Subject: Welding robot arms for our hire fleet

We hire out robot welding cells to small fabricators and training colleges. The arms we buy in are hard to repair between hires, so we want our own: a six-axis MIG/MAG welding arm that carries its wire feeder, wire spool and torch. We need 300 a year. It is a mid-priced machine. Cost counts, but a breakdown at a customer's costs us more.

It must reach 1420 mm from the waist axis to the wrist centre and carry 10 kg at the flange, torch included. A cell has a table on either side, so a half turn at full reach should take no more than 1.5 s. The wrist should come back to a taught point within 0.1 mm. Fully dressed, with a new spool, the arm must stay under 210 kg for our lifting gear.

It bolts to our riser: four M16 on a 300 mm square, with two 10 mm dowels 125 mm across and 155 mm along from the centre, at opposite corners. Our cabinets drive three 400 V and three 230 V motors, and end in a 16B power plug (40 poles and earth) and a 17-pole M23 signal plug. The tool flange is ISO 9409-1-40-4-M6. Wire is 1.0 mm on 15 kg S 300 spools, changed without tools. Torches are air-cooled, 350 A, with a keyed 44 mm shank.

Learners will drive the torch into the job, and that has to stop the arm. They will also drive the arm to the end of its travel. Spatter and grinding dust get everywhere. Welding current must not run back through the arm. It must know its position after a week unplugged, and our fitter must be able to change its cables and reset its zero with hand tools.

You are general machine builders with a local foundry, and we know that you can't grind gear teeth.

**Design reasoning**

## What the reach and the 10 kg ask of each joint

The worst case is the arm stretched out level. I divide the reach into 150 mm from waist to shoulder, 610 mm to the elbow and 660 mm to the wrist centre. My mass estimates are 16 kg for the lower arm, 25 kg for elbow and feeder, 9 kg for forearm and wrist, and the 10 kg load 50 mm beyond the flange. The shoulder then holds (16 × 0.31 + 25 × 0.67 + 9 × 1.14 + 10 × 1.40) × 9.81 = 451 N m. The elbow holds (25 × 0.06 + 9 × 0.53 + 10 × 0.79) × 9.81 = 139 N m.

At the wrist the load's offset decides. With its centre 50 mm before the flange and 60 mm off the axis, it lies 143 mm from the bend axis. That asks 14 N m of the bend and 5.9 N m of the twist.

## Where the spool and the feeder ride

A feeder close to the torch keeps the hose short, so it sits on top of the elbow. The spool could go there too. With case and bracket it weighs some 20 kg, and 20 × 0.61 × 9.81 adds 120 N m. The shoulder would then need 571 N m, more than the 555 N m its drive gives continuously. The spool therefore rides on the turret, and a thin conduit takes the wire to the feeder.

## One-sided arm, motors on the axes

The shoulder motor lies on its axis and drives the reducer directly. It ends 220 mm from the arm's midplane, so the second leg of a forked lower arm would have to stand outside that. I use one leg on the other side. The price is twist: 44 kg beyond the elbow hangs 150 mm beside the leg, which makes 65 N m. A closed box section takes that well: at its narrowest the shear is 65/(2 × 0.092 × 0.066 × 0.008) = 0.7 MPa.

Of the three large drives, the waist's is the exception. A motor on its axis would block the way for the cables. A hollow reducer leaves the middle free, and the motor stands 81 mm to the side with a 24-tooth pinion on an 84-tooth gear. Its near face is 26 mm from the axis, just outside the 23 mm radius of the cable boot.

Shafts nested through the forearm could drive the wrist from behind the elbow. Two 0.62 kg motors in the forearm are simpler, and cost the elbow only 2 × 0.62 × 9.81 × 0.54 = 6.6 N m. Only wires then pass through the roll joint.

## Drives, axis by axis

With 80% efficiency assumed, the 4.8 N m shoulder motor gives 4.8 × 145.6 × 0.8 = 559 N m. I rate the joint at 555 against the 451 needed; the reducer carries 600. The elbow gives 2.4 × 126 × 0.8 = 242 N m, rated 240 against 139.

The waist lifts nothing but must accelerate about 65 kg m²: 16 × 0.46² + 25 × 0.82² + 9 × 1.29² + 10 × 1.55² = 59 for arm and load, the rest for turret and spool. Its 1225 N m peak gives 19 rad/s², so it reaches 200°/s in 0.2 s. A half turn takes 180/200 + 0.19 = 1.1 s.

The three wrist joints use strain wave units, and the units set the limits: 34 N m at the roll and 16 at the bend, each for 14 plus some 0.5 for the wrist's own weight, and 7 at the twist for 5.9. Toothed belts drive all three, and a mitre pair turns the twist drive through the bend axis.

The reducers' own bearings carry the links at waist, shoulder, elbow, roll and twist. Their tilting loads still have to be agreed with the supplier.

## Joints that carry torque by friction

At waist, shoulder, elbow and roll a pilot centres the link, one dowel in a radial slot clocks it, and class 12.9 screws hold it. The shoulder's twelve M10 hold 12 × 38 kN × 0.15 × 41 mm = 2800 N m against a peak of 1500. The elbow's nine M8 hold 1070 against 612. The slot lets the dowel's distance from the pilot scatter, so two precise locations never fight.

## Castings

At 300 a year, sand casting suits the hollow links. Base and turret are grey iron. Lower arm, elbow housing, forearm, wrist body and side covers are A356; the foundry tempers the links to T6. In iron, with the same walls, the lower arm's bare casting would weigh about 26 kg instead of 10 and add some 50 N m at the shoulder.

The lower arm is narrowest 450 mm above the shoulder: 100 × 74 mm outside, with 8 mm walls. Less a sixth for rounded corners, its section modulus is 55 cm³. Even the full 1500 N m gives only 27 MPa there, against a fatigue strength of about 60.

Casting asks for 1.5° of draft, 3 mm of stock on many milled faces, and openings that support the cores. Brackets, plates and flat covers are laser-cut sheet. Three ABS shells need moulds, which have only 300 shots a year to pay for them.

## Gears without grinding

The waist gears are hobbed and case-hardened, and their flanks stay as hardened. Each gear is thinned by 0.075 mm to allow for distortion. The 0.15 mm of play becomes 0.15/63/32.54 × 1420 = 0.10 mm at the wrist centre, or ±0.05 mm.

## When a learner gets it wrong

A sprung shock sensor between flange and torch opens the stop circuit. Steel pins with polyurethane sleeves end the travel of the first three axes. The shoulder's 25 mm pin takes 11.5 kN with a 34 mm lever, which makes 257 MPa. If a stretched arm's weight pushes too, it sees 257 × (1500 + 451)/1500 = 334 MPa, and plain C45 would bend at 305. So would the elbow's 18 mm pins: 612 + 139 N m, met 180 mm from the axis and up to 50 mm out along the pin, make 364 MPa. The pins of both axes are therefore of quenched and tempered C45, which yields at 430 MPa. The waist's 20 mm pin has a 48 mm lever and sees 461 MPa, so it is quenched and tempered 42CrMo4. In a runaway the pins are meant to bend before the castings break, and are then renewed.

## Keeping the current and the spatter out

A phenolic adapter insulates the torch from the wrist, and four insulators carry the feeder. The spool turns on an acetal hub. Lip seals and O-rings close the three large drives, and a foam gasket closes the floor of the base. Outside the castings the harness runs in a sleeve and the large motors' power leads in conduit. Spatter could burn through the bare jackets of their encoder leads and of the lower arm's earth wire, so these have the harness's sleeve too.

The harness climbs through the waist tube. There 390 mm of free length takes 170° of turn, or 440° per metre. At the roll it is 580° per metre, so those cables are thinner. Plug pairs in the base and behind the elbow cover let the fitter change the harness in sections. A battery keeps the encoders' turn counts.

## Assembly and service

Assembly runs from the base outward: waist reducer and turret, shoulder reducer and lower arm, elbow, forearm, wrist. The connector plate comes next, and then the roll belt, as the wrist's wires pass through it. Harnesses follow, then the three small motors, the wrist belts, the covers and the welding equipment. A 6 mm key in paired notches sets the zero of five axes, and a 5 mm pin sets the bend. Each of the four grease rooms has two ports, so new grease drives out the old.

## Check against the brief

- Reach: met, 1420 mm.
- Payload: the drives carry 10 kg with its centre within 50 mm of the flange and 60 mm of its axis; the bearings are to be confirmed. Further out, to 120 and 100 mm, the limit is 6 kg.
- Half turn: to be tested. The waist alone needs 1.1 s. With the wrist turned sideways the load would then ask 10 × 1.55 × 19 × 0.13 = 38 N m of the bend, which peaks at 37. The cabinet must therefore halve the acceleration in that pose, which still gives 1.3 s.
- Return within 0.1 mm: to be tested. The waist gears alone may use ±0.05 mm. The reducers' lost motion comes on top, and has to be added up from the supplier's figures.
- Mass: to be tested. The 180 kg is an estimate from arms of this class, not a sum of the parts. That sum, with dress and full spool, must come before release.
- Riser, cabinet plugs, flange, wire and torch: met. Four 18 mm holes stand on 300 mm, two 10 mm dowel holes at 125 and 155 mm; the sockets are 16B with 40 poles and earth, and M23 with 17; the flange has four M6 on 40 mm; the feed rolls take 1.0 mm wire, the keyed clamp 44 mm.
- Spool change without tools: met. The spool comes off with a hand nut and a star knob. The feeder's door must open if the rolls have to be lifted to thread the new wire. Cap screws would need a key there, so four knurled M4 thumbscrews hold it.
- Stop on collision: provided; the release force is to be tested.
- End of travel: partly met. The pins of the first three axes hold their drives' peak torque, at shoulder and elbow with a stretched arm's weight on top. In a runaway those two axes' pins give way only at 430/305 = 1.4 times the force that would bend plain C45, so the strength of the bosses in turret and elbow housing, and of the lower arm's ear and flanks, has to be worked out. The wrist axes have no stops and rely on the controller. Its limits for the dressed arm, ±150° at the roll and ±180° at the twist, are set in the cabinet before the first run, and have to be tried at full speed.
- Insulation, and sealing against spatter and dust: to be tested.
- Position kept unplugged, zero and cable change with hand tools: provided; to be proved on the first arm.
- Cost: not costed; bought units, castings and moulds have to be priced.
- Few breakdowns: not shown. The lives of reducers, belts and waist gears are still to be worked out.

The weak spots are these. The mitre pair has no shim to set its play, and needs one under the bevel cartridge's flange. Thick places in the base's floor ledge and the turret's deck may hold small shrinkage voids, so the foundry must plan its feeders for them. The feeder's pressure arms lift only 2.9°, enough to thread wire but not to part their gears. The torch hose limits the roll to ±150° and the twist to ±180°. A full spool weighs 154 N and its brake spring presses with about 100 N, so the spool must come off before an arm travels on its side.

Still open, and holding up its release:

- The strength of the pins' bosses and of the lower arm's ear and flanks. If they need more metal, the model that follows doesn't have it.
- The trial of the controller's wrist limits at full speed.
- The tilting loads on the reducers' bearings, and the sums for mass, return and the drives' lives.

design.py (build123d, millimetres) builds the pieces and their assembly, and ends with product, the parts list, where each made piece names the folder of its shop programs. Its other words: bodies: what moves as one, the first standing still; joins: how the copies of a body hold; joints: a tree, each at 0 in the pose drawn; holds_by: the pair that keeps a setting, or hand, or load; stops: copies that meet at the end of a range; couples: gears, screws, belts and cables; springs: their two ends; cables: drawn only; order: each copy with the way it comes from, and how far; show: about six seconds of the product at work; stands: false if it is held, hung or bolted down; mounted: what a wall, door or bench holds; yearly: how many are made in a year; spec: the ratings, loads, sizes and flows of such a product; drives: what moves each axis; tools: tool points with their payload; harnesses: wires and cables with their ends, holds and runs, cut to length; tolerances: datums, sizes and fits that matter, by piece. Part 1 of 6:

FILE: design.py
"""Six-axis MIG/MAG welding arm: 1420 mm reach, 10 kg payload, with wire feeder, spool and torch."""
import math
from bisect import bisect
from collections import namedtuple
from functools import cache
from itertools import accumulate

from build123d import *


# ---------------------------------------------------------------- kinds of feature
X, Y, Z = Vector(1, 0, 0), Vector(0, 1, 0), Vector(0, 0, 1)
Holes = namedtuple("Holes", "at out d depth kind sink fine", defaults=("drill", None, None))  # kind: drill, blind, ream, tap, tap through; sink: counterbore (d, depth); fine: a fine thread's pitch
Bore = namedtuple("Bore", "at out steps")  # steps: (d, depth), (d, depth, FIT) or (d, depth, SEAL_FIT)
Pocket = namedtuple("Pocket", "at out size radius depth")
Slot = namedtuple("Slot", "at out along width depth")  # for a dowel: H7 across, and longer by SLOT_TRAVEL
Flat = namedtuple("Flat", "at out size height")  # a milled face, with the height that is cleared above it
Strip = namedtuple("Strip", "plane path width thick radius edges", defaults=((),))  # bent sheet, left of the path; edges, leg by leg: (along, low, high)
LEAD_IN = 0.5
EDGE_BREAK = 0.3  # round the milled faces of the castings; cut, but not drawn
FIT, SEAL_FIT = (LEAD_IN, 45), (1, 30)  # H7 bores, by their lead-in: its width, and its angle to the axis
SEAL_CONE = (3.2, 4.5)  # DIN 3760 lead-in on a shaft: off the diameter, and length
SLIP, PUSH, PRESS = -0.03, -0.014, 0.06  # on a shaft's diameter
BEARING_GRIP, SMALL_BEARING_GRIP = 0.01, 0.006  # N7 seat of an outer ring, k5 seat of an inner ring
PITCH = {3: 0.5, 4: 0.7, 5: 0.8, 6: 1, 8: 1.25, 10: 1.5, 12: 1.75, 25: 1.5, 50: 3, 56: 2}
DRAFT = 1.5
STOCK = 3
GAUGE = 6  # a key this wide drops into both notches across a joint when the axis stands at zero


def frame(at, out, across=None):
    """The plane through a point that looks along out."""
    return Plane(at, x_dir=across or (Y if abs(Vector(out).X) > 0.9 else X), z_dir=out)


def spots(plane, points, z=0):
    return [plane.from_local_coords((u, v, z)) for u, v in points]


def polar(radius, angle):
    return radius * math.cos(math.radians(angle)), radius * math.sin(math.radians(angle))


def ring(plane, circle, z=0):
    """The points of a bolt circle (diameter, count, thread); they straddle the plane's x axis."""
    return spots(plane, [polar(circle[0] / 2, 360 * (k + 0.5) / circle[1]) for k in range(circle[1])], z)


def grid(u, v):
    return [(a * u / 2, b * v / 2) for a in (-1, 1) for b in (-1, 1)]


def lean(height, angle=DRAFT):
    return abs(height) * math.tan(math.radians(angle))


def thread_pitch(holes):
    return holes.fine or PITCH[holes.d]


def notch(at, out, along, length, depth=GAUGE):
    """One half of a joint's zero mark."""
    return Pocket(at, out, (length, GAUGE) if frame(at, out).x_dir == along else (GAUGE, length), 2.5, depth)


# ---------------------------------------------------------------- axes
SHOULDER_OUT, SHOULDER_UP = 150, 450
LOWER_ARM = 610
ELBOW_OFFSET = 20
FOREARM = 660
WRIST = 80
POSE = {"waist": -25, "shoulder": -2, "elbow": 12, "roll": 0, "bend": 65, "twist": 45}  # from lower arm upright, forearm level
TRAVEL = {"waist": (-170, 170), "shoulder": (-95, 155), "elbow": (-227, 65), "roll": (-190, 190), "bend": (-125, 125), "twist": (-360, 360)}
AT_BASE = Rot(0, 0, -POSE["waist"])
AT_TURRET = Location()
AT_ARM = Pos(0, -SHOULDER_OUT, SHOULDER_UP) * Rot(POSE["shoulder"], 0, 0)
AT_ELBOW = AT_ARM * Pos(0, 0, LOWER_ARM) * Rot(POSE["elbow"], 0, 0)
AT_FOREARM = AT_ELBOW * Pos(0, -FOREARM, ELBOW_OFFSET) * Rot(0, -POSE["roll"], 0)
AT_WRIST = AT_FOREARM * Rot(POSE["bend"], 0, 0)
AT_TOOL = AT_WRIST * frame((0, -WRIST, 0), -Y, Z).location * Rot(0, 0, POSE["twist"])

# ---------------------------------------------------------------- bought drives
# Servos and reducers have the frame sizes of their class, not one maker's hole patterns; their windings, teeth, bearings and output seals are left out
# AC servos. The flange's face is z = 0 and the shaft points to +z. Lengths: stator, brake, encoder. Sockets: power, signal.
Servo = namedtuple("Servo", "name side lengths flange bolts pilot shaft key end_thread sockets socket mouth grams")
BIG_SERVO = Servo("AC servo motor 110 frame, 400 V 1.5 kW, 4.8 N m, 4500 rpm, 24 V brake, 23 bit absolute encoder", 110, (125, 45, 35), 10, (130, 4, 8), (95, 4), (19, 35), 6, 6, (135, 186), (28, 44), X, 7400)
ELBOW_SERVO = Servo("AC servo motor 90 frame, 400 V 750 W, 2.4 N m, 5000 rpm, 24 V brake, 23 bit absolute encoder", 90, (92, 38, 30), 10, (100, 4, 6), (80, 3), (16, 35), 5, 5, (104, 138), (22, 36), Z, 3900)
ROLL_SERVO = Servo("AC servo motor 60 frame, 230 V 200 W, 0.64 N m, 6000 rpm, 24 V brake, 23 bit absolute encoder", 60, (58, 32, 22), 7, (70, 4, 5), (50, 3), (11, 30), 4, 0, (72, 100), (15, 20), -X, 1300)
WRIST_SERVO = Servo("AC servo motor 40 frame, 230 V 100 W, 0.32 N m, 6000 rpm, 24 V brake, 23 bit absolute encoder", 40, (44, 24, 24), 5, (46, 4, 4), (30, 2.5), (8, 20), 3, 0, (54, 75), (11, 16), X, 620)
KEY_RISE = {6: 2.8, 5: 2.3, 4: 1.8, 3: 1.4}  # DIN 6885 keyway depth in the hub
# Reducers. The flange's rear face is z = 0 and the output looks to +z. Bodies are (d, length or reach); bolt circles (d, count, thread).
Reducer = namedtuple("Reducer", "name ratio flange rear front output case_bolts output_bolts thread_depth bore grams")
WAIST_GEAR = Reducer("cycloidal reducer, hollow two-stage size 50C, 32.54 to 1, 490 N m", 32.54, (222, 22), (182, 10), (182, 45), (150, 52), (204, 8, 8), (120, 9, 10), 18, 62, (5600, 8200, 600))
SHOULDER_GEAR = Reducer("cycloidal reducer, two-stage size 60N with input gear, 145.61 to 1, 600 N m", 145.61, (183, 22), (160, 26), (158, 36), (140, 42), (171, 16, 6), (82, 12, 10), 18, 24, (3500, 5100, 300))
ELBOW_GEAR = Reducer("cycloidal reducer, two-stage size 25N with input gear, 126 to 1, 245 N m", 126, (133, 20), (112, 24), (111, 34), (92, 40), (123, 16, 5), (66, 9, 8), 16, 22, (1500, 2100, 220))
ROLL_GEAR = Reducer("strain wave reducer, hollow shaft unit size 20, 80 to 1, 34 N m", 80, (95, 8), (74, 25.5), (74, 18), (62, 21), (84, 12, 3), (46, 8, 4), 8, 27, (938, 276, 120))
BEND_GEAR = Reducer("strain wave reducer, flat input shaft unit size 17, 100 to 1, 16 N m", 100, (76, 6), (30, 2), (62, 13.5), (44, 19), (69, 8, 3), (26, 6, 4), 9, 13, (260, 130, 18))
TWIST_GEAR = Reducer("strain wave reducer, input shaft unit size 14, 50 to 1, 7 N m", 50, (62, 12), (44, 24), (47, 17), (42, 20), (54, 8, 3), (35, 12, 4), 8, 13, (330, 110, 40))
ROLL_INPUT = (34, 31.5, 21)  # input end: d, reach behind the flange, bore
ROLL_INPUT_BOLTS = (27.5, 6, 3)
SMALL_SHAFT = WRIST_SERVO.shaft[0]
HUB_DOWEL, WRIST_DOWEL = (8, 20), (4, 10)
# Dowels in the outputs: size, radius and angles. At waist, shoulder, elbow and roll the pilot centres the link and one dowel, in a radial slot, clocks it;
# the friction under the class 12.9 screws holds at least 1.7 times the peak torque. At bend and twist two dowels carry the reversing torque, and let the link go on one way only.
HUB_DOWELS = {WAIST_GEAR: (HUB_DOWEL, 60, [0]), SHOULDER_GEAR: (HUB_DOWEL, 58, [0]), ELBOW_GEAR: (HUB_DOWEL, 36, [0]),
              ROLL_GEAR: (WRIST_DOWEL, 26, [0]), BEND_GEAR: (WRIST_DOWEL, 17, [0, 120]), TWIST_GEAR: (WRIST_DOWEL, 10, [0, 150])}
SLOT_TRAVEL = {4: 1, 6: 3, 8: 4}  # by the size of the dowel
SUN_FLANGE, SUN_PILOT, SUN_BORE, SUN_BOLTS, SUN_RACE = 84, 56, 44, (70, 6, 5), (66, 13, 20)
SHOULDER_SEAL, ELBOW_SEAL, WAIST_SEAL = (35, 52, 7), (30, 47, 7), (40, 52, 7)  # DIN 3760
O_RING_CORD, O_RING_GROOVE, O_RING_BACK = 2, 1.6, 5
CARRIER_RING, HUB_RING = 74, 36  # outside of the O-rings under the reducers' outputs
SCREW_SEALS = {5: (5.7, 10, 1), 6: (6.7, 11, 1)}
BELT_PITCH, BELT_WIDTH, BELT_LAND, BELT_BACK = 3, 6, 0.38, 0.8  # HTD 3M
PULLEY_HUB, PULLEY_RIM, PULLEY_FACE = 6.5, 1.2, 7.3
BELT_LINE = PULLEY_HUB + PULLEY_RIM + PULLEY_FACE / 2
GROOVE_WIDTH, GROOVE_DEPTH = 2, 1.3
WRIST_TEETH, ROLL_TEETH = 24, 40
MITRE_MODULE, MITRE_TEETH, MITRE_BACK, MITRE_HUB = 1.25, 20, 22, 19
CLIP_BAND, CLIP_WIDTH, CLIP_REACH = 2, 14, 8
MAIN_BUNDLE, ARM_BUNDLE, LEAD_BUNDLE = 15, 13, 11
MAIN_LIFT, ARM_LIFT = MAIN_BUNDLE / 2 + CLIP_BAND, ARM_BUNDLE / 2 + CLIP_BAND
HEAD = {3: 5.5, 4: 7, 5: 8.5, 6: 10, 8: 13, 10: 16, 12: 18}  # ISO 4762
HEX_KEY = {3: 2.5, 4: 3, 5: 4, 6: 5, 8: 6, 10: 8, 12: 10}
CLEAR = {3: 3.4, 4: 4.5, 5: 5.5, 6: 6.6, 8: 9, 10: 11}

# ---------------------------------------------------------------- grease ports
# Each of the four grease rooms has a port at either end: new grease goes in at one and drives the old out at the other.
# The cycloidal reducers take lithium grease NLGI 00, the mitre gears 15 cm3 of lithium EP grease NLGI 1. The strain wave units come filled.
Plug = namedtuple("Plug", "d pitch length collar key ring")  # DIN 908, on a DIN 7603 A ring (bore, outside, thickness)
GREASE_PLUG, DRAIN_PLUG = Plug(8, 1, 8, (12, 3), 4, (8.2, 12, 1)), Plug(14, 1.5, 12, (19, 3), 6, (14.2, 18, 1.5))


def ports(at, out, depth, spot_face=(14, 0.5)):
    return Holes(at, out, GREASE_PLUG.d, depth, "tap through", spot_face, GREASE_PLUG.pitch)


# ---------------------------------------------------------------- end stops
# Each is a steel pin, set deep in a cast boss, with a polyurethane sleeve. It holds its drive's peak torque without yielding;
# in a runaway at full speed it is meant to bend, which takes up the arm's energy, and is then renewed. Whether the castings at shoulder and elbow hold until then has to be worked out.
# All are quenched and tempered. The waist's sees the highest stress, and is of 42CrMo4; the others, of C45, also bear a stretched arm's weight.
Stop = namedtuple("Stop", "d seated free sleeve")  # sleeve: d, length
WAIST_PIN, SHOULDER_PIN, ELBOW_PIN = Stop(20, 38, 56, (28, 24)), Stop(25, 36, 47, (50, 44)), Stop(18, 32, 50, (34, 42))

# ---------------------------------------------------------------- base
BASE_RADIUS, BASE_HEIGHT, BASE_WALL = 145, 250, 8
FEET, FOOT_THICK, FOOT_SPACING, JACK_SPACING = 340, 20, 300, 260
BASE_DECK, BASE_BOSS = (188, 200), (85, 178, 208)  # deck's underside and top; boss's radius, underside and top
BOX_WIDTH, BOX_LENGTH, BOX_BACK, BOX_HEIGHT = 196, 160, 240, 152  # connector box
TURRET_SOLE = 252
WAIST_SEAT = frame((0, 0, TURRET_SOLE), -Z)
CARRIER_LEVEL, CARRIER_GRIP = TURRET_SOLE - WAIST_GEAR.output[1], 20
TUBE_D, TUBE_BORE, TUBE_FOOT, TUBE_TOP = 40, 34, 184, 312
TUBE_BOOT = (46, 18)  # skirt and height
PANEL = frame((0, BOX_BACK, 78), Y, -X)
PANEL_SIZE, PANEL_THICK = (180, 132), 5
BASE_SOLE = Flat((0, 35, 0), -Z, (360, 436), 12)
BASE_BACK = Flat(PANEL.origin, Y, (210, 170), 12)
BASE_WINDOW = Pocket(PANEL.origin, Y, (146, 100), 12, 22)
BASE_PAD = Bore((0, 0, BASE_BOSS[2]), Z, [(180, 4), (WAIST_GEAR.output[0], BASE_BOSS[2] - CARRIER_LEVEL, FIT), (CARRIER_RING, BASE_BOSS[2] - CARRIER_LEVEL + O_RING_GROOVE),
                                          (TUBE_D, BASE_BOSS[2] - TUBE_FOOT, FIT), (TUBE_BORE, 32)])
ANCHOR_HOLES = Holes(spots(Plane.XY, grid(FOOT_SPACING, FOOT_SPACING), FOOT_THICK + 1), Z, 18, FOOT_THICK + 1, sink=(26, 3))
JACK_HOLES = Holes(spots(Plane.XY, grid(FOOT_SPACING, JACK_SPACING)), -Z, 10, FOOT_THICK, "tap through")
CARRIER_HOLES = Holes(ring(WAIST_SEAT, WAIST_GEAR.output_bolts, TURRET_SOLE - BASE_BOSS[1]), -Z, 11, 24, sink=(18, 2))
PANEL_SCREWS = grid(164, 116) + [(0, -58), (0, 58)]
PANEL_TAPS = Holes(spots(PANEL, PANEL_SCREWS), Y, 5, 20, "tap through")
STOP_BOSS, STOP_BOSS_TOP = (76, 58), 196
WAIST_STOP = Holes([(0, 163, STOP_BOSS_TOP)], Z, WAIST_PIN.d, WAIST_PIN.seated + 2, "ream", (26, 2))
FOOT_DOWELS = Holes([(-125, -155, 0), (125, 155, 0)], -Z, 10, FOOT_THICK + 1, "ream")  # they locate the robot on its riser
BASE_NOTCH = notch((-BASE_RADIUS, 0, BASE_HEIGHT), Z, X, 18)
FLOOR, FLOOR_BOX = (146, 232), (186, 200)  # the floor plate's recess: radius and back edge; its part under the connector box
FLOOR_SEAT, FLOOR_THICK, FLOOR_LAND, FLOOR_LEDGE = 6.6, 2, 12, (21, 16)  # the cast ledge: width and top
FLOOR_GASKET, GASKET_ROOM = (8, 2), 1.4  # width and thickness; the plate goes home on its land and squeezes the foam to this
FLOOR_MIDDLE = (0, FLOOR[1] - FLOOR_BOX[1] / 2)
FLOOR_STEPS = [(0, FLOOR_SEAT), (FLOOR_LAND, FLOOR_SEAT + GASKET_ROOM)]
FLOOR_BORE = Bore((0, 0, 0), -Z, [(2 * (FLOOR[0] - inset), depth) for inset, depth in FLOOR_STEPS])
FLOOR_POCKETS = [Pocket((*FLOOR_MIDDLE, 0), -Z, [s - 2 * inset for s in FLOOR_BOX], 26 - inset, depth) for inset, depth in FLOOR_STEPS]
FLOOR_SCREWS = [polar(139.5, angle) for angle in range(135, 406, 45)] + [(s * u, v) for u, v in ((86.5, 165), (48, 225.5)) for s in (-1, 1)]
FLOOR_TAPS = Holes(spots(Plane.XY, FLOOR_SCREWS, FLOOR_SEAT), -Z, 4, 11, "tap through")
# The waist's grease leaves at the bottom of its pot, inside the carrier's O-ring, by a gallery in a rib under the deck
GALLERY, GALLERY_RIB = Vector(-147, 19, 189), (76, 26)
WAIST_DRAIN = Holes([GALLERY], -X, DRAIN_PLUG.d, 20, "tap", (20, 6), DRAIN_PLUG.pitch)
GALLERY_HOLES = [Holes([GALLERY + X * WAIST_DRAIN.sink[1]], -X, DRAIN_PLUG.d - DRAIN_PLUG.pitch, 118, "blind"), Holes([(-21, GALLERY.Y, CARRIER_LEVEL)], Z, 9, 12, "blind")]
POWER_SOCKET, SIGNAL_SOCKET = (-40, 0), (36, 20)  # on the connector plate
POWER_CUTOUT, POWER_SCREWS, SIGNAL_CUTOUT, SIGNAL_SCREWS = (35, 82), (32, 103), 22, (22.6, 22.6)  # housing size 16B; M23 with a 28 flange
SHELF_LEVEL, SHELF_MIDDLE = 34, -30
SHELF = Strip(Plane((SHELF_MIDDLE, 0, 0), x_dir=Y, z_dir=X), [(62, SHELF_LEVEL), (BOX_BACK, SHELF_LEVEL), (BOX_BACK, 68)], 76, 5, 5)
SHELF_TOP = SHELF_LEVEL + SHELF.thick
SHELF_TAPS = Holes([(SHELF_MIDDLE + u, BOX_BACK, 57) for u in (-22, 22)], Y, 5, SHELF.thick, "tap through")
BOARD_SIZE, BOARD_THICK, BOARD_SCREWS, BOARD_LIFT = (64, 104), 1.6, (55, 95), 8
BOARD = frame((SHELF_MIDDLE, 168, SHELF_TOP + BOARD_LIFT), Z)
BOARD_TAPS = Holes(spots(BOARD, grid(*BOARD_SCREWS), -BOARD_LIFT), Z, 3, SHELF.thick, "tap through")
POST_HEIGHT, LOOP_POST_HEIGHT, POST_STUD = 50, 130, 6
POST_TAP = Holes([(-MAIN_BUNDLE / 2 - CLIP_REACH, 72, SHELF_TOP)], Z, 5, SHELF.thick, "tap through")
BATTERY = frame((SHELF_MIDDLE, 96, SHELF_TOP), Z)
BATTERY_SIZE, BATTERY_SCREWS = (52, 18, 18), [(-31, 0), (31, 0)]
BATTERY_TAPS = Holes(spots(BATTERY, BATTERY_SCREWS), Z, 3, SHELF.thick, "tap through")
EARTH_TAPS = Holes([(x, 72, SHELF_TOP) for x in (-59, -45, -31)], Z, 5, SHELF.thick, "tap through")  # the earth bar: one stud each for the wires from socket, base and arm

# ---------------------------------------------------------------- turret
DECK, DECK_FRONT = 308, -24
BARREL_RADIUS, BARREL_LEFT, BARREL_RIGHT = 101, -103, 55
SHOULDER_AXIS = frame((0, -SHOULDER_OUT, SHOULDER_UP), X)
SHOULDER_SEAT = frame((-68, -SHOULDER_OUT, SHOULDER_UP), -X)
SHOULDER_MOTOR = frame((15, -SHOULDER_OUT, SHOULDER_UP), -X)
UPRIGHT = Plane((0, 0, 0), x_dir=Z, z_dir=X)  # rows: height, back, front, left, right, fullness, parting
PEDESTAL = [(285, 28, 126, -66, 60, 3, 0), (312, 28, 142, -76, 58, 3.2, 0), (345, 37, 176, -85, 52, 3.6, 0), (390, 53, 210, -90, 48, 4, 0), (440, 66, 230, -90, 46, 4, 0)]
PEDESTAL_ROOM = [(278, 42, 74, -26, 26, 3, 0), (305, 42, 100, -44, 38, 3, 0), (332, 48, 128, -58, 36, 3, 0), (352, 56, 145, -60, 33, 3, 0)]
GEAR_ROOM = (80, 288)  # radius and ceiling
# Each gear's teeth are thinned by the backlash, which leaves 0.2 of centre distance for the quench and the bores. The flanks stay as hardened, not ground
MODULE, PINION_TEETH, CENTRE_TEETH, BACKLASH = 1.5, 24, 84, 0.075
CENTRE_GEAR_LEVEL, CENTRE_GEAR_WIDTH = 273, 12
CENTRE_BEARING = (50, 65, 7)  # 6810, as two rings
PINION_LEVEL, PINION_WIDTH, PINION_HUB = 273, 13, (30, 30)
WAIST_MOTOR = frame((0, MODULE * (PINION_TEETH + CENTRE_TEETH) / 2, DECK), -Z, -Y)
STOP_LUG = (-176, -138, 234, 284, 26)  # front, back, bottom, top, width
LUG_ROOT = 72  # above the sole, the lug widens to this where it meets the rim
RIM_RIB = frame((-152, -60, 295), -X)
SPOOL_PAD = frame((148, 36, 281), X)
TURRET_UNDERSIDE = Bore((0, 0, STOP_LUG[2]), -Z, [(2 * BASE_RADIUS + 8, TURRET_SOLE - STOP_LUG[2])])
WAIST_BORE = Bore(WAIST_SEAT.origin, -Z, [(WAIST_GEAR.rear[0], 12, SEAL_FIT)])
WAIST_SEAL_BORE = Bore((0, 0, GEAR_ROOM[1] - 2), -Z, [(72, 3), (CENTRE_BEARING[1], 9.5, FIT), (WAIST_SEAL[1], 18.5, SEAL_FIT), (TUBE_D + 4, 24, FIT)])  # the last step is the datum of the motor's pilot
WAIST_CASE_TAPS = Holes(ring(WAIST_SEAT, WAIST_GEAR.case_bolts), -Z, 8, 16, "tap")
DECK_FACE = Flat((0, DECK_FRONT + 90, DECK), Z, (320, 180), 10)
WAIST_MOTOR_BORE = Bore(WAIST_MOTOR.origin, Z, [(BIG_SERVO.pilot[0], 5, FIT), (44, 46)])
WAIST_MOTOR_TAPS = Holes(ring(WAIST_MOTOR, BIG_SERVO.bolts), Z, 8, 12, "tap")
SHOULDER_FACE = Flat((BARREL_LEFT, -SHOULDER_OUT, SHOULDER_UP), -X, (210, 274), 5)
SHOULDER_BORE = Bore(SHOULDER_FACE.at, -X, [(186, 35), (SHOULDER_GEAR.rear[0], 62, SEAL_FIT)])
SHOULDER_CASE_TAPS = Holes(ring(SHOULDER_SEAT, SHOULDER_GEAR.case_bolts), -X, 6, 15, "tap")
SHOULDER_MOTOR_BORE = Bore((BARREL_RIGHT, -SHOULDER_OUT, SHOULDER_UP), X, [(154, 40), (BIG_SERVO.pilot[0], 45, FIT), (SHOULDER_SEAL[1], 55, SEAL_FIT), (42, 62)])
SHOULDER_MOTOR_TAPS = Holes(ring(SHOULDER_MOTOR, BIG_SERVO.bolts), X, 8, 12, "tap")
STOP_RADIUS, STOP_ANGLE = 130, -60
SHOULDER_STOP = Holes(spots(SHOULDER_AXIS, [polar(STOP_RADIUS, STOP_ANGLE)], BARREL_LEFT), -X, SHOULDER_PIN.d, SHOULDER_PIN.seated, "ream")
TURRET_NOTCHES = [notch((-BASE_RADIUS, 0, TURRET_SOLE), -Z, X, 18), notch((BARREL_LEFT, -SHOULDER_OUT, SHOULDER_UP + 96), -X, Z, 16)]
SPOOL_FACE = Flat(SPOOL_PAD.origin, X, (90, 64), 12)
SPOOL_TAPS = Holes(spots(SPOOL_PAD, [(-17, 0), (17, 0)]), X, 10, 22, "tap")
TURRET_PLUGS = [ports([(66, 8, DECK)], Z, 22), ports([(-24, -SHOULDER_OUT, SHOULDER_UP + BARREL_RADIUS)], Z, 27, (16, 12))]  # waist and shoulder
SHOULDER_DRAIN = ports([SHOULDER_MOTOR.origin - Z * 64], X, 22)
SIDE_VIEW = Plane((0, 0, 0), x_dir=X, z_dir=-Y)
WAIST_BRACKET = Strip(SIDE_VIEW.offset(1), [(-76, DECK), (-34, DECK), (-MAIN_LIFT, 372), (-MAIN_LIFT, 486)], 44, 5, 5)
WAIST_BRACKET_TAPS = Holes([(-62, y, DECK) for y in (-12, 10)], Z, 5, 11, "tap")
SHOULDER_BRACKET = Strip(SIDE_VIEW.offset(-68), [(-243, 372), (-243, DECK), (-82, DECK)], 76, 5, 5)
SHOULDER_BRACKET_TAPS = Holes([(-94, 84, DECK), (-94, 44, DECK), (-120, 44, DECK)], Z, 5, 11, "tap")

# ---------------------------------------------------------------- lower arm
ARM_PARTING = -150
ARM_ROWS = [(z, -half, half, left, right, 4, ARM_PARTING) for z, half, left, right in [
    (-82, 82, -200, -118), (28, 82, -202, -118), (110, 68, -207, -122), (210, 58, -203, -122), (330, 53, -194, -117),
    (450, 50, -184, -110), (530, 56, -180, -106), (596, 68, -178, -104), (678, 68, -178, -104)]]
ARM_ENDS = dict(start=(82, "z"), end=(68, "z"))
ARM_ROOM = [(z, -half, half, left, right, 4, ARM_PARTING) for z, half, left, right in [
    (82, 61, -197, -130), (110, 58, -199, -130), (210, 50, -195, -130), (330, 45, -186, -125), (450, 42, -176, -118), (538, 48, -171, -114)]]
ArmHub = namedtuple("ArmHub", "seat gear boss web pocket cap_level")
ELBOW_SEAT = frame((-59, 0, 0), -X)
ARM_HUBS = [ArmHub(frame((SHOULDER_SEAT.origin.X, 0, 0), -X), SHOULDER_GEAR, 156, 20, 104, -190),
            ArmHub(frame((ELBOW_SEAT.origin.X, 0, LOWER_ARM), -X), ELBOW_GEAR, 128, 17, 86, -170)]
PILOT_DEPTH, CAP_LAND, CAP_THICK = 4, 12, 2
ARM_FACES = [Flat(h.seat.offset(h.gear.output[1] - PILOT_DEPTH).origin, X, (h.boss + 8, h.boss + 8), 20) for h in ARM_HUBS]
ARM_PILOTS = [Bore(f.at, X, [(h.gear.output[0], PILOT_DEPTH, FIT), (HUB_RING, PILOT_DEPTH + O_RING_GROOVE)]) for h, f in zip(ARM_HUBS, ARM_FACES)]
ARM_CAPS = [frame((h.cap_level, 0, h.seat.origin.Z), -X) for h in ARM_HUBS]
ARM_WEBS = [h.seat.offset(h.gear.output[1] + h.web) for h in ARM_HUBS]
ARM_POCKETS = [Bore(c.offset(16).origin, -X, [(h.pocket + 2 * CAP_LAND + 1, 16), (h.pocket, 16 + w.origin.X - h.cap_level)]) for h, c, w in zip(ARM_HUBS, ARM_CAPS, ARM_WEBS)]
ARM_BOLT_HOLES = [Holes(ring(w, h.gear.output_bolts), -X, CLEAR[h.gear.output_bolts[2]], h.web) for h, w in zip(ARM_HUBS, ARM_WEBS)]
BOLT_RING = (20, 4)  # width and thickness; steel, to spread the load of the screws' heads on the casting
EAR_ANGLE = 90 + TRAVEL["shoulder"][0] - 1 - STOP_ANGLE - math.degrees(math.asin(SHOULDER_PIN.sleeve[0] / 2 / STOP_RADIUS))
EAR_TIP = polar(148, 90 - EAR_ANGLE)
EAR = [polar(76, 90 - EAR_ANGLE), (*EAR_TIP, 4), (EAR_TIP[0], 130, 6), (48, 178)]  # its radial face meets the stop squarely, one degree past the travel
EAR_THICK = (26, 6)  # to either side of the parting
NOTCH_PADS = [frame(f.at + (-1, 0, reach), X) for f, reach in zip(ARM_FACES, (84, -68))]
ARM_NOTCHES = [notch(pad.origin + Z * shift, X, Z, 22) for pad, shift in zip(NOTCH_PADS, (11, -11))]
CAP_BOLTS = [(h.pocket + CAP_LAND, 4, 4) for h in ARM_HUBS]
ARM_CAP_TAPS = [Holes(ring(c, b), -X, 4, 10, "tap") for c, b in zip(ARM_CAPS, CAP_BOLTS)]
DUCT_SLOPE = 4
DUCT_PAD = frame((-200, 0, 305), (-X).rotate(Axis.Y, DUCT_SLOPE), -Y)  # cable way on the outer side
DUCT_PAD_SIZE, CORE_WINDOW, CORE_WINDOWS = (68, 380), (26, 80), (240, 370)
DUCT = Strip(Plane(DUCT_PAD.origin, x_dir=DUCT_PAD.x_dir, z_dir=-DUCT_PAD.y_dir), [(-33, 0), (-17, 0), (-8, 18), (8, 18), (17, 0), (33, 0)], 240, 2, 2)
DUCT_TAPS = Holes(spots(DUCT_PAD, grid(53, 210) + [(-26.5, 0), (26.5, 0)]), DUCT_PAD.z_dir, 4, 16, "tap through")
ARM_CLIP_SPACING = 310
PACKAGE_D, PACKAGE_POST, PACKAGE_BAND = 42, (17, 55, 14), (25, 4)
PACKAGE_TAP = Holes(spots(DUCT_PAD, [(22, -133)]), DUCT_PAD.z_dir, 10, 18, "tap through")
PACKAGE_FOOT = frame(PACKAGE_TAP.at[0], DUCT_PAD.z_dir, DUCT_PAD.x_dir)
PACKAGE_LIFT = PACKAGE_BAND[1] + PACKAGE_D / 2 + 6
PACKAGE_GUIDE = PACKAGE_FOOT.offset(PACKAGE_POST[1])
GUIDE_BORE = PACKAGE_D + 4  # the package slides through its guide on the lower arm as the elbow moves

# ---------------------------------------------------------------- elbow housing
ELBOW_RADIUS, ELBOW_LEFT, ELBOW_RIGHT, NOSE = 84, -92, 58, -338
LENGTHWISE = Plane((0, 0, 0), x_dir=Y, z_dir=X)  # rows: along, bottom, top, left, right, fullness, parting
NOSE_ROWS = [(NOSE - 6, -46, 86, -66, 66, 2, 0), (-290, -52, 88, -68, 64, 2.4, 0), (-200, -63, 90, -72, 60, 3.2, 0), (-100, -73, 88, -76, 57, 4, 0), (-10, -78, 78, -78, 54, 4, 0)]
NOSE_ROOM = [(-308, -42, 79, -59, 56, 2.3, 0), (-270, -47, 81, -62, 56, 2.6, 0), (-200, -56, 83, -65, 53, 3.2, 0), (-88, -66, 79, -68, 49, 4, 0)]
ELBOW_MOTOR = frame((ELBOW_RIGHT, 0, 0), -X, Z)
ROLL_SEAT = frame((0, NOSE + 16, ELBOW_OFFSET), -Y)
ROLL_CENTRES = 48
ADAPTER_THICK, ADAPTER_PILOT, ADAPTER_BOLTS = 13.5, (100, 4), (114, 6, 5)
ROLL_MOTOR = frame((-ROLL_CENTRES, -258, ELBOW_OFFSET), -Y, -X)
HATCH = frame((-85, -202, ELBOW_OFFSET), -X)  # side opening
HATCH_SIZE, HATCH_THICK = (212, 116), 6
MOUNT_THICK, MOUNT_LEDGE, MOUNT_EAR, MOUNT_SPAN = 16, -65, 8, 82
MOUNT_GAP, BELT_JACK, JACK_WASHER = 3, (10, 10), (5.3, 15, 3)  # two hollow screws lift the mount off its ledge to tension the roll belt
ELBOW_FACE = Flat((ELBOW_LEFT, 0, 0), -X, (176, 176), 12)
ELBOW_BORE = Bore(ELBOW_FACE.at, -X, [(136, 33), (ELBOW_GEAR.rear[0], 59, SEAL_FIT)])
ELBOW_CASE_TAPS = Holes(ring(ELBOW_SEAT, ELBOW_GEAR.case_bolts), -X, 5, 12, "tap")
ELBOW_MOTOR_FACE = Flat(ELBOW_MOTOR.origin, X, (170, 170), 12)
ELBOW_MOTOR_BORE = Bore(ELBOW_MOTOR.origin, X, [(ELBOW_SERVO.pilot[0], 4, FIT), (ELBOW_SEAL[1], 14, SEAL_FIT), (40, 24)])
ELBOW_MOTOR_TAPS = Holes(ring(ELBOW_MOTOR, ELBOW_SERVO.bolts), X, 6, 12, "tap")
NOSE_FACE = Flat((0, NOSE, ELBOW_OFFSET), -Y, (140, 140), 8)
ROLL_BORE = Bore(NOSE_FACE.at, -Y, [(97, 16), (ROLL_GEAR.rear[0], 32, FIT)])
ROLL_CASE_TAPS = Holes(ring(ROLL_SEAT, ROLL_GEAR.case_bolts), -Y, 3, 9, "tap")
HATCH_FACE = Flat(HATCH.origin, -X, (224, 146), 16)
MOUNT_MIDDLE = ROLL_MOTOR.origin.Y - MOUNT_THICK / 2
HATCH_POCKETS = [Pocket((HATCH.origin.X, MOUNT_MIDDLE, ELBOW_OFFSET), -X, (22, 104), 7, MOUNT_LEDGE - HATCH.origin.X),
                 Pocket(HATCH.origin - Y * 2, -X, (188, 66), 12, 42), Pocket(HATCH.origin + (0, 43, -34), -X, (82, 28), 7, 42)]
MOUNT_TAPS = Holes([(MOUNT_LEDGE, MOUNT_MIDDLE, ELBOW_OFFSET + s * MOUNT_SPAN / 2) for s in (-1, 1)], -X, 5, 13, "tap")
HATCH_SCREWS = grid(184, 92) + [(-6, -49), (-6, 49)]
HATCH_TAPS = Holes(spots(HATCH, HATCH_SCREWS), -X, 4, 10, "tap")
ELBOW_STOP_SPOTS = [(-34, 51), (24, -51)]
ELBOW_STOPS = Holes(spots(HATCH, ELBOW_STOP_SPOTS), -X, ELBOW_PIN.d, ELBOW_PIN.seated, "ream")
ELBOW_NOTCHES = [notch((ELBOW_LEFT, 0, -75), -X, Z, 22), notch((-63, NOSE, ELBOW_OFFSET), -Y, X, 14)]
GLAND_SPOT, GLAND_THREAD = (74, 0), 25
FEEDER_PADS, FEEDER_PAD_SIZE, FEEDER_SEAT = (5, -170), (84, 26), 96
FEEDER_FACES = [Flat((0, y, FEEDER_SEAT), Z, (100, 40), 8) for y in FEEDER_PADS]
FEEDER_TAPS = Holes([(x, y, FEEDER_SEAT) for x in (-28, 28) for y in FEEDER_PADS], Z, 8, 14, "tap")
OUTLET = Holes([(20, -122, 92)], Z, 22, 20, sink=(28, 8))  # for the elbow motor's leads
ELBOW_PLUGS = ports([ELBOW_MOTOR.origin + Z * s * 56 for s in (1, -1)], X, 22)  # above and below the motor, clear of the feeder
NOSE_HOLE = Holes([(0, NOSE, ELBOW_OFFSET - ADAPTER_BOLTS[0] / 2)], -Y, 9, 32)  # a key reaches the forearm's screws through it, one by one; a rubber plug closes it
HATCH_OUTSIDE = HATCH.origin.X - HATCH_THICK
ELBOW_BRACKET = Strip(frame((0, 0, ELBOW_OFFSET + 9), Z), [(HATCH_OUTSIDE, -200), (HATCH_OUTSIDE, -150), (-208.5, -150), (-208.5, -62)], 42, 5, 5)
ELBOW_BRACKET_TAPS = Holes([(HATCH_OUTSIDE, y, ELBOW_BRACKET.plane.origin.Z) for y in (-190, -170)], -X, 5, HATCH_THICK, "tap through")
ROLL_PULLEY_HUB, ROLL_PULLEY_FACE, ROLL_PULLEY_PILOT = (42, 5), 8, 2.5

# ---------------------------------------------------------------- forearm and wrist
FOREARM_BACK, FOREARM_D = 307, 130
CHEEK_RADIUS, CHEEK_INSIDE, CHEEK_OUTSIDE, COVER_SPAN = 46, 33.5, 47, 160
CROTCH = [(66, 0), (67, 33), (104, 54), (106, 80)]  # the fork's root, seen from the side
ALONG = Plane((0, 0, 0), x_dir=Y, z_dir=Z)
FOREARM_ROWS = [(y, -w, w, -h, h, n, 0) for y, w, h, n in [(10, 42, 41, 3), (70, 45, 51, 3.4), (140, 46, 57, 3.2), (200, 53, 60, 2.5), (260, 62, 64, 2.1), (FOREARM_BACK + 6, 65, 65, 2)]]
FOREARM_ROOM = [(y, -w, w, -h, h, n, 0) for y, w, h, n in [(73, 32, 29, 3.4), (104, 36, 45, 4), (140, 37, 50, 3.5), (200, 40, 53, 2.7), (245, 52, 56, 2.2), (272, 54, 55, 2), (292, 46, 46, 2), (FOREARM_BACK + 40, 46, 46, 2)]]
BEND_CENTRES, TWIST_CENTRES = 147, 96
BEND_SEAT = frame((-CHEEK_OUTSIDE, 0, 0), X)
BEND_MOTOR, TWIST_MOTOR = frame((-CHEEK_OUTSIDE, BEND_CENTRES, 0), -X), frame((CHEEK_OUTSIDE, TWIST_CENTRES, 0), X)
CHEEKS = [frame((s * CHEEK_OUTSIDE, 0, 0), X * s) for s in (-1, 1)]
CHEEK_FACES = [Pocket(c.origin + c.z_dir * 12 + Y * COVER_SPAN / 2, c.z_dir, (COVER_SPAN + 2 * CHEEK_RADIUS + 4, 2 * CHEEK_RADIUS + 4), CHEEK_RADIUS + 1, 12) for c in CHEEKS]
SOCKET_NOTCH, PLUG_NOTCH = 21, 40  # the longer one lets a motor in with its plugs on
MOTOR_WINDOWS = [Pocket(c.origin + (0, y, z), c.z_dir, size, 7, depth) for c, twist, bend in zip(CHEEKS, (SOCKET_NOTCH, PLUG_NOTCH), (PLUG_NOTCH, SOCKET_NOTCH))
                 for y, z, size, depth in [(126, 0, (104, 46), 20), (TWIST_CENTRES - 10 + twist / 2, 22, (twist, 24), 30), (BEND_CENTRES - 10 + bend / 2, -22, (bend, 24), 30)]]
BEND_BORE = Bore(CHEEKS[0].origin, -X, [(77, BEND_GEAR.flange[1]), (BEND_GEAR.front[0], 15, FIT)])
BEND_CASE_TAPS = Holes(ring(BEND_SEAT, BEND_GEAR.case_bolts, BEND_GEAR.flange[1]), -X, 3, 8, "tap through")
CARTRIDGE_D, CARTRIDGE_FLANGE, CARTRIDGE_BOLTS, CARTRIDGE_NOSE = 44, (60, 3), (52, 4, 3), 24
CARTRIDGE_BORE = Bore(CHEEKS[1].origin, X, [(CARTRIDGE_D, 15, FIT)])
CARTRIDGE_TAPS = Holes(ring(CHEEKS[1], CARTRIDGE_BOLTS), X, 3, 8, "tap")
WRIST_BEARING, SHAFT_BEARING = (30, 42, 7), (8, 16, 5)  # 6806-2RS, which the mitre gear passes, and 688-2RS, each as two rings
MOTOR_PLATE, MOTOR_PLATE_SCREWS, BELT_TAKE_UP = (48, 70, 5), grid(32, 58)[:3], 3
MOTOR_PLATE_TAPS = [Holes(spots(m, MOTOR_PLATE_SCREWS), m.z_dir, 4, 8.5, "tap") for m in (BEND_MOTOR, TWIST_MOTOR)]
COVER_HEIGHT, COVER_WALL, COVER_SLOPE, COVER_LAND, COVER_STOCK = 26, 3.5, 18, 5, 2
COVER_SCREWS = [(u, s * v) for u, v in [(46, 40), (121.5, 40), (COVER_SPAN + 32, 24)] for s in (-1, 1)]
COVER_TAPS = [Holes(spots(c, COVER_SCREWS), c.z_dir, 4, 8.5, "tap") for c in CHEEKS]
COVER_FACE = Flat((COVER_SPAN / 2, 0, 0), -Z, (270, 110), 12)
COVER_HOLES = Holes(spots(Plane.XY, COVER_SCREWS, COVER_HEIGHT), Z, 4.5, COVER_HEIGHT, sink=(8, COVER_HEIGHT - COVER_LAND))
ACCESS_HOLE = 56  # for the driver to the roll output's screws
FOREARM_END = frame((0, FOREARM_BACK, 0), Y)
ROLL_OUTPUT = FOREARM + ROLL_SEAT.origin.Y - ROLL_GEAR.output[1] - FOREARM_BACK  # above the forearm's end
FOREARM_FACE = Flat(FOREARM_END.origin, Y, (140, 140), 14)
FOREARM_PILOT = Bore(FOREARM_END.origin, Y, [(ADAPTER_PILOT[0], 5, FIT)])
ADAPTER_TAPS = Holes(ring(FOREARM_END, ADAPTER_BOLTS), Y, 5, 11, "tap")
ADAPTER_HOLES = [Holes(ring(Plane.XY, ADAPTER_BOLTS, ADAPTER_THICK), Z, 5.5, ADAPTER_THICK, sink=(10, 6)), Holes(ring(Plane.XY, ROLL_GEAR.output_bolts, ROLL_OUTPUT), Z, 4.5, ROLL_OUTPUT + ADAPTER_PILOT[1])]
SLEEVE_D, SLEEVE_BORE, SLEEVE_LENGTH, SLEEVE_HEAD = 19, 15, 84, (28, 3)
TIE_PIN = (6, 80)
TIE_PIN_HOLE = Holes([(-57, 210, -8)], -X, TIE_PIN[0], 18, "ream", (12, 5))
ELBOW_TIE_HOLE = Holes([(-8, -124, 90)], Z, TIE_PIN[0], 14, "ream", (12, 2))
ADAPTER_NOTCH = notch((-63, 0, ADAPTER_THICK), Z, X, 14)
HUB_RADIUS, HUB_HALF = 42, 32
TWIST_SEAT = frame((0, -50, 0), -Y, Z)
WRIST_FACES = [Flat((s * HUB_HALF, 0, 0), X * s, (96, 96), 12) for s in (-1, 1)] + [Flat(TWIST_SEAT.origin, -Y, (70, 70), 12)]
WRIST_WEB, WRIST_BOLT_RING = 9, (8.6, 1.5)  # the steel ring under the screws' heads: width and thickness
WRIST_BORES = [Bore((-HUB_HALF, 0, 0), -X, [(BEND_GEAR.output[0], PILOT_DEPTH, FIT)]),
               Bore((HUB_HALF, 0, 0), X, [(WRIST_BEARING[1] - BEARING_GRIP, HUB_HALF - CARTRIDGE_NOSE, FIT), (39, HUB_HALF - CARTRIDGE_NOSE + 2), (34, 2 * HUB_HALF - PILOT_DEPTH - WRIST_WEB)]),
               Bore(TWIST_SEAT.origin, -Y, [(TWIST_GEAR.rear[0], 24.5, FIT), (30, 46)])]
WRIST_HOLES = Holes(ring(BEND_SEAT, BEND_GEAR.output_bolts, BEND_GEAR.output[1]), -X, 4.5, WRIST_WEB)
TWIST_CASE_TAPS = Holes(ring(TWIST_SEAT, TWIST_GEAR.case_bolts), -Y, 3, 9, "tap")
BEND_ZERO = [Holes([(x, 0, 33)], X, 5, depth, "ream") for x, depth in ((CHEEK_OUTSIDE, 14), (HUB_HALF, 6))]  # a gauge pin passes from the cheek into the wrist at zero
WRIST_NOTCH = notch(TWIST_SEAT.origin - Z * 31, -Y, Z, 8, 5)
WRIST_PLUGS = [ports([X * x + out * HUB_RADIUS], out, 26, (14, 5)) for x, out in ((12, -Z), (-8, Y))]  # at the mitre gears, and at the far end of their room; both lie open with the wrist bent up
FLANGE_D, FLANGE_THICK, FLANGE_WEB, FLANGE_RECESS, FLANGE_BOLTS = 50, 12, 10, (25, 5), (40, 4, 6)  # ISO 9409-1-40-4-M6
FLANGE_TAPS = Holes(ring(Plane.XY, FLANGE_BOLTS), Z, 6, FLANGE_THICK, "tap through")
FLANGE_DOWEL = Holes([(FLANGE_BOLTS[0] / 2, 0, 0)], Z, 6, 6, "ream")
FLANGE_NOTCH = notch((-25.5, 0, 0), Z, X, 8, 5)
FLANGE_HOLES = Holes(spots(Plane.XY, [polar(TWIST_GEAR.output_bolts[0] / 2, a + b) for a in (90, 180, 270) for b in (-15, 15)]), Z, 4.5, FLANGE_THICK, sink=(7.5, 4.5))

# ---------------------------------------------------------------- welding dress
SENSOR_D, SENSOR_FOOT, SENSOR_BODY, SENSOR_END, SENSOR_BOLTS = 82, 12, 52, 68, (68, 4, 5)
ISOLATOR_HOLES = [Holes(ring(Plane.XY, FLANGE_BOLTS, SENSOR_FOOT), Z, 6.6, SENSOR_FOOT, sink=(13, 8)), Holes([(FLANGE_BOLTS[0] / 2, 0, SENSOR_FOOT)], Z, FLANGE_DOWEL.d, SENSOR_FOOT + 1, "ream")]
BARRIER = 2.5  # solid insulation over the flange's screws; it lies 0.6 clear of the sensor's pilot and carries no load
SENSOR_BASE, SENSOR_PILOT = 18, (54, 2.9)  # the sensor stands on the adapter's rim, centred by its pilot and clocked by a dowel
INSERT_TAPS = Holes(ring(Plane.XY, SENSOR_BOLTS, SENSOR_BASE), Z, 8, 10, "tap", fine=1)  # blind, for steel inserts
SENSOR_TAPS = Holes(INSERT_TAPS.at, Z, SENSOR_BOLTS[2], INSERT_TAPS.depth)
HOLDER_THICK, HOLDER_END = 20, 112
HOLDER_OUTLINE = [(-24, SENSOR_END, 2), (44, SENSOR_END, 9), (46, 10, 4), (73, 10, 4), (73, 80, 12), (36, HOLDER_END, 12), (-24, HOLDER_END, 8)]
HOLDER_SCREWS, HOLDER_DOWELS, TORCH_DOWEL = (-10, 14), (2, 26), (6, 16)
SENSOR_FOOT_PIN, ISOLATOR_PIN = (Holes([(-SENSOR_BOLTS[0] / 2, 0, SENSOR_BASE)], out, TORCH_DOWEL[0], TORCH_DOWEL[1] / 2 + spare, "ream") for out, spare in ((-Z, 0), (Z, 1)))
TORCH_OFFSET, TORCH_D = 110, 44
TORCH_KEY = (6, 2.8)  # width, and depth in the clamp: the neck goes back at one angle
CLAMP_D, CLAMP_TOP, CLAMP_HEIGHT, CLAMP_TANG, CLAMP_LUG, CLAMP_SLIT = 60, 10, 34, (46, 12), (9, 40), 2
CLAMP_SCREWS, CLAMP_DOWELS = ([(x, CLAMP_TOP + z) for x, z in zip(across, (8, 26))] for across in ((66, 53), (53, 66)))
HOLDER_HOLES = [Holes([(x, 0, HOLDER_END) for x in HOLDER_SCREWS], Z, 6.6, HOLDER_END - SENSOR_END), Holes([(x, -HOLDER_THICK / 2, z) for x, z in CLAMP_SCREWS], -Y, CLEAR[8], HOLDER_THICK)]
CLAMP_TAPS = Holes([(x, HOLDER_THICK / 2, z) for x, z in CLAMP_SCREWS], -Y, 8, CLAMP_TANG[1], "tap through")
SENSOR_PINS = Holes([(x, 0, SENSOR_END) for x in HOLDER_DOWELS], Z, TORCH_DOWEL[0], TORCH_DOWEL[1] / 2, "ream")
HOLDER_FOOT_PIN = SENSOR_PINS._replace(at=SENSOR_PINS.at[1:], out=-Z, depth=SENSOR_PINS.depth + 1)
HOLDER_SLOT = Slot(Vector(SENSOR_PINS.at[0]), -Z, X, HOLDER_FOOT_PIN.d, HOLDER_FOOT_PIN.depth)
HOLDER_SIDE_PINS, CLAMP_PINS = (Holes([(x, HOLDER_THICK / 2, z) for x, z in CLAMP_DOWELS], out, TORCH_DOWEL[0], depth, "ream") for out, depth in ((Y, TORCH_DOWEL[1] / 2), (-Y, CLAMP_TANG[1] + 1)))
PINCH = Vector(TORCH_OFFSET + CLAMP_D / 2, -CLAMP_LUG[1] / 2, CLAMP_TOP + CLAMP_HEIGHT / 2)
PINCH_HOLES = [Holes([PINCH], -Y, 6.6, CLAMP_LUG[1] / 2), Holes([(PINCH.X, CLAMP_SLIT / 2, PINCH.Z)], -Y, 6, (CLAMP_LUG[1] - CLAMP_SLIT) / 2, "tap through")]
TORCH_TOP, GRIP_END, NUT_END, NECK_D, NECK_BEND, NECK_ANGLE, NECK_RADIUS, NOZZLE_START, NOZZLE_END = -6, 104, 145, 22, 300, 22, 120, 100, 178

NOZZLE = frame((TORCH_OFFSET, 0, NECK_BEND), Z.rotate(Axis.Y, -NECK_ANGLE), Y)
HOSE_D, CUFF = 50, (56, 48)  # two shells round the hose's end: d and length. The rubber kink guard behind them is drawn as hose
CUFF_SCREW = frame((TORCH_OFFSET, -CUFF[0] / 2, TORCH_TOP - 34), -Y)
CUFF_TIE = (4.8, 1.3, 46)  # width, thickness and tail
FEEDER_PLATE, FEEDER_PLATE_MIDDLE = (142, 234, 8), (27, -69)
FEEDER_SLOT = (OUTLET.at[0][0], -100, 24, 72)  # middle and size
INSULATOR = (25, 20, 8)
FEEDER_SIZE, FEEDER_WALL = (130, 252, 245), 2
FEEDER = frame((35, -52, FEEDER_SEAT + FEEDER_PLATE[2] + INSULATOR[1]), Z)
FEEDER_FEET = grid(94, 168)
INSULATOR_TAPS = Holes(spots(FEEDER, FEEDER_FEET, -INSULATOR[1]), Z, 6, FEEDER_PLATE[2], "tap through")
WIRE_LINE = (20, 80)  # across and above the feeder's floor
FEED_ROLL, FEED_MODULE, FEED_ROLL_TEETH, FEED_PINION_TEETH, FEED_GEAR_WIDTH, FEED_ANGLE = (30, 12), 1, 30, 21, 6, 40
WIRE_D, NIP, FEED_BACKLASH = 1, 0.2, 0.16  # the wire lies on the flanks of two 90 degree grooves and holds the rims apart by the nip
FEED_SPREAD, FEED_DROP = polar(FEED_MODULE * (FEED_ROLL_TEETH + FEED_PINION_TEETH) / 2, FEED_ANGLE)
FEED_ROLLS = [Vector(WIRE_LINE[0], u, WIRE_LINE[1] + v) for u, v in grid(2 * FEED_SPREAD, FEED_ROLL[0] + NIP)]
FEED_PINION = Vector(WIRE_LINE[0], 0, FEED_ROLLS[0].Z - FEED_DROP)
PRESSURE_SPRING = (8, 1.4, 22)
COWL_WALL, COWL_LAP, COWL_DEPTH, COWL_FRONT, COWL_WINDOW = 2.5, 14, 84, (118, 216, 44), (80, 156)
COWL_PLAY = 0.4
MOULD_CORNER, SHUT_OFF = 1.5, 4  # the mouldings' inside radius, and the lean of faces where core and cavity shut on each other
COWL_SCREWS = [Holes([(s * FEEDER_SIZE[0] / 2, 7 - FEEDER_SIZE[1] / 2, z) for z in (40, 215)], X * s, 4, 8, "tap through") for s in (-1, 1)]
COWL_COLLAR = (19, 0.6)  # width and height of the band round the mouth
# The supply package leaves its socket by an angled plug, runs straight out through a notch in the cowl's far side, and is clamped there
SUPPLY_LEVEL, SUPPLY_WAY, SUPPLY_PLUG, SUPPLY_NUT = 164, Vector(-1, 0, -1).normalized(), (48, 48), (64, 9, 24)  # plug: d and reach; union nut: d, from, to
SUPPLY_BEND = frame((0, -FEEDER_SIZE[1] / 2 - 50, SUPPLY_LEVEL), SUPPLY_WAY, Y)
COWL_NOTCH = (74, 26)  # height, and reach past the package's axis
CLAMP_SPOT = FEEDER.origin + SUPPLY_BEND.offset(150).origin
PACKAGE_CLAMP = frame(CLAMP_SPOT + Y * PACKAGE_LIFT, -Y, SUPPLY_WAY.cross(-Y))
FEEDER_TOP, FEEDER_EAR = FEEDER_SEAT + FEEDER_PLATE[2], (48, 56)
PACKAGE_BRACKET = Strip(frame((CLAMP_SPOT.X, 0, 0), X), [(PACKAGE_CLAMP.origin.Y, CLAMP_SPOT.Z + 18), (PACKAGE_CLAMP.origin.Y, FEEDER_TOP), (-134, FEEDER_TOP)], 36, 5, 5)
PACKAGE_BRACKET_TAPS = Holes([(CLAMP_SPOT.X, y, FEEDER_TOP) for y in (-172, -146)], Z, 6, FEEDER_PLATE[2], "tap through")
CLAMP_STUD_HOLE = Holes([PACKAGE_CLAMP.origin], -Y, CLEAR[PACKAGE_TAP.d], PACKAGE_BRACKET.thick)
SPOOL_AXIS = frame((272, 50, 488), X)
SPOOL_BRACKET = Strip(Plane.XY.offset(400), [(SPOOL_PAD.origin.X, 72), (SPOOL_PAD.origin.X, -10), (SPOOL_AXIS.origin.X, -10), (SPOOL_AXIS.origin.X, 92)], 300, 8, 12,
                      [[(0, -144, -94), (60, -144, -64), (82, -144, -64)], [(0, -144, -64), (22, -144, -64), (66, -144, 6), (102, -84, 40), (124, -84, 40)], [(0, -84, 40), (22, -84, 40), (30, -74, 126), (102, 44, 126)]])
CASE_RADIUS, CASE_DEPTH, CASE_WALL, CASE_CORNER = 164, 20, 3, 6
LID_TOP, LID_DEPTH, LID_CORNER, LID_DISH, LID_PLAY = 168, 158, 40, (36, 10), 2
LID_RADIUS = CASE_RADIUS + LID_PLAY + CASE_WALL + lean(CASE_DEPTH + LID_DEPTH - LID_TOP)
LID_RIDGES = [(-63, 120), (178, 44)]  # direction and width of the two grips
LID_TAB = (14, 4, 58)  # height, thickness and length
SPOUT_ROOT, SPOUT_TIP, SPOUT_START = 168, (152, 135), 30  # the corner through which the wire leaves the coil along its tangent
AXLE_D, AXLE_COLLAR, AXLE_BOLTS = 25, (60, 10), (44, 4, 6)
LID_SEAT, LID_POST = LID_TOP - LID_DISH[1] - CASE_WALL, (13, 35, 16)
BRAKE_WASHER, AXLE_WASHER = (AXLE_D + 0.5, 34, 3), (8.4, 32, 3)
AXLE_END = LID_SEAT - LID_POST[1] - AXLE_WASHER[2]
AXLE_TAPS = Holes(ring(Plane.XY, AXLE_BOLTS, CASE_WALL), -Z, 6, AXLE_COLLAR[1], "tap through")
LID_TAP = Holes([(0, 0, AXLE_END)], Z, 8, 16, "tap")
SPOOL, HUB_D = (300, 100, 52), 50  # EN ISO 544, S 300: bores of 50.5 to 53, to 103 wide, drive hole 10 at 44.5
BRAKE_LINING, HUB_FLANGE, BRAKE_SPRING = (60, 2), (108, 6), (32, 3, 21)  # the brake lies captive in the hub
BRAKE_FLOOR = AXLE_END - BRAKE_SPRING[2] - BRAKE_WASHER[2]
HUB_START = CASE_WALL + AXLE_COLLAR[1] + BRAKE_LINING[1]
DRIVE_PIN = Holes([(44.5, 0, HUB_START)], -Z, 5.2, HUB_FLANGE[1])  # a screw's head drives the spool
SPOOL_END = HUB_START + HUB_FLANGE[1] + SPOOL[1]
HUB_END = SPOOL_END + 24
HUB_THREAD = (SPOOL_END - 6, HUB_END - 7)
NUT_FLANGE, NUT_GRIP, NUT_FLUTES = (88, 5), (78, 16), (8, 12, 4)  # flutes: count, width, depth
OUTLET_LEVEL, OUTLET_REACH = 70, 126
WIRE_OUTLET = frame((OUTLET_REACH, lean(LID_DEPTH - OUTLET_LEVEL) - SPOUT_TIP[1], OUTLET_LEVEL), (-Y).rotate(Axis.X, DRAFT))  # in the lid's coordinates


def clip_place(centre, normal, along):
    """A P-clip's plane: the bundle runs along y through the origin, and z looks away from what carries it."""
    return Plane(centre, x_dir=Vector(along).cross(normal), z_dir=normal)


def clip_tap(plane, bundle, depth):
    return Holes([plane.from_local_coords((bundle / 2 + CLIP_REACH, 0, -bundle / 2 - CLIP_BAND))], plane.z_dir, 5, depth, "tap through")


# Harness clips, each in its link's coordinates
BASE_CLIP = clip_place((0, POST_TAP.at[0][1], SHELF_TOP + POST_HEIGHT + MAIN_LIFT), Z, -Y)
LOOP_POST_TAP = Holes([(40, -MAIN_BUNDLE / 2 - CLIP_REACH, BASE_BOSS[1])], -Z, 5, 12, "tap", (13, 2))
LOOP_POST = frame(Vector(LOOP_POST_TAP.at[0]) + Z * LOOP_POST_TAP.sink[1], -Z)
LOOP_CLIP = clip_place((LOOP_POST.origin.X, 0, LOOP_POST.origin.Z - LOOP_POST_HEIGHT - MAIN_LIFT), -Z, -X)
BASE_EARTH = Holes([(72, 22, BASE_BOSS[1])], -Z, 5, 12, "tap", (12, 1))
WAIST_CLIP = clip_place((0, 0, WAIST_BRACKET.path[-1][1] - 10), X, -Z)
DECK_CLIP = clip_place((-160, 94, DECK + SHOULDER_BRACKET.thick + ARM_LIFT), Z, X)
MOTOR_CLIP = clip_place((104, -14, DECK + POST_HEIGHT + LEAD_BUNDLE / 2 + CLIP_BAND), Z, -X)
MOTOR_POST_TAP = Holes([clip_tap(MOTOR_CLIP, LEAD_BUNDLE, 0).at[0] - Z * POST_HEIGHT], Z, 5, 11, "tap")
SHOULDER_CLIP = clip_place((SHOULDER_BRACKET.path[0][0] + SHOULDER_BRACKET.thick + ARM_LIFT, 42, 342), X, (0, *polar(1, 150)))
ARM_CLIPS = [clip_place(DUCT_PAD.from_local_coords((0, s * ARM_CLIP_SPACING / 2, ARM_LIFT)), DUCT_PAD.z_dir, DUCT_PAD.y_dir) for s in (-1, 1)]
ARM_CLIP_TAPS = [clip_tap(c, ARM_BUNDLE, 15) for c in ARM_CLIPS]
ARM_EARTH = Holes([p + X * 2 for p in spots(DUCT_PAD, [(-19, -170)])], -X, 5, 15, "tap through")
ARM_EARTH_FACE = Bore(ARM_EARTH.at[0] - X * 4, -X, [(16, 4)])  # kept bare of paint
ELBOW_CLIP = clip_place((ELBOW_BRACKET.path[-1][0] + ARM_LIFT, -74, ELBOW_OFFSET), X, -Y)
LEAD_CLIP = clip_place((60, 36, FEEDER_SEAT + FEEDER_PLATE[2] + LEAD_BUNDLE / 2 + CLIP_BAND), Z, -Y)
LEAD_CLIP_TAP = clip_tap(LEAD_CLIP, LEAD_BUNDLE, FEEDER_PLATE[2])
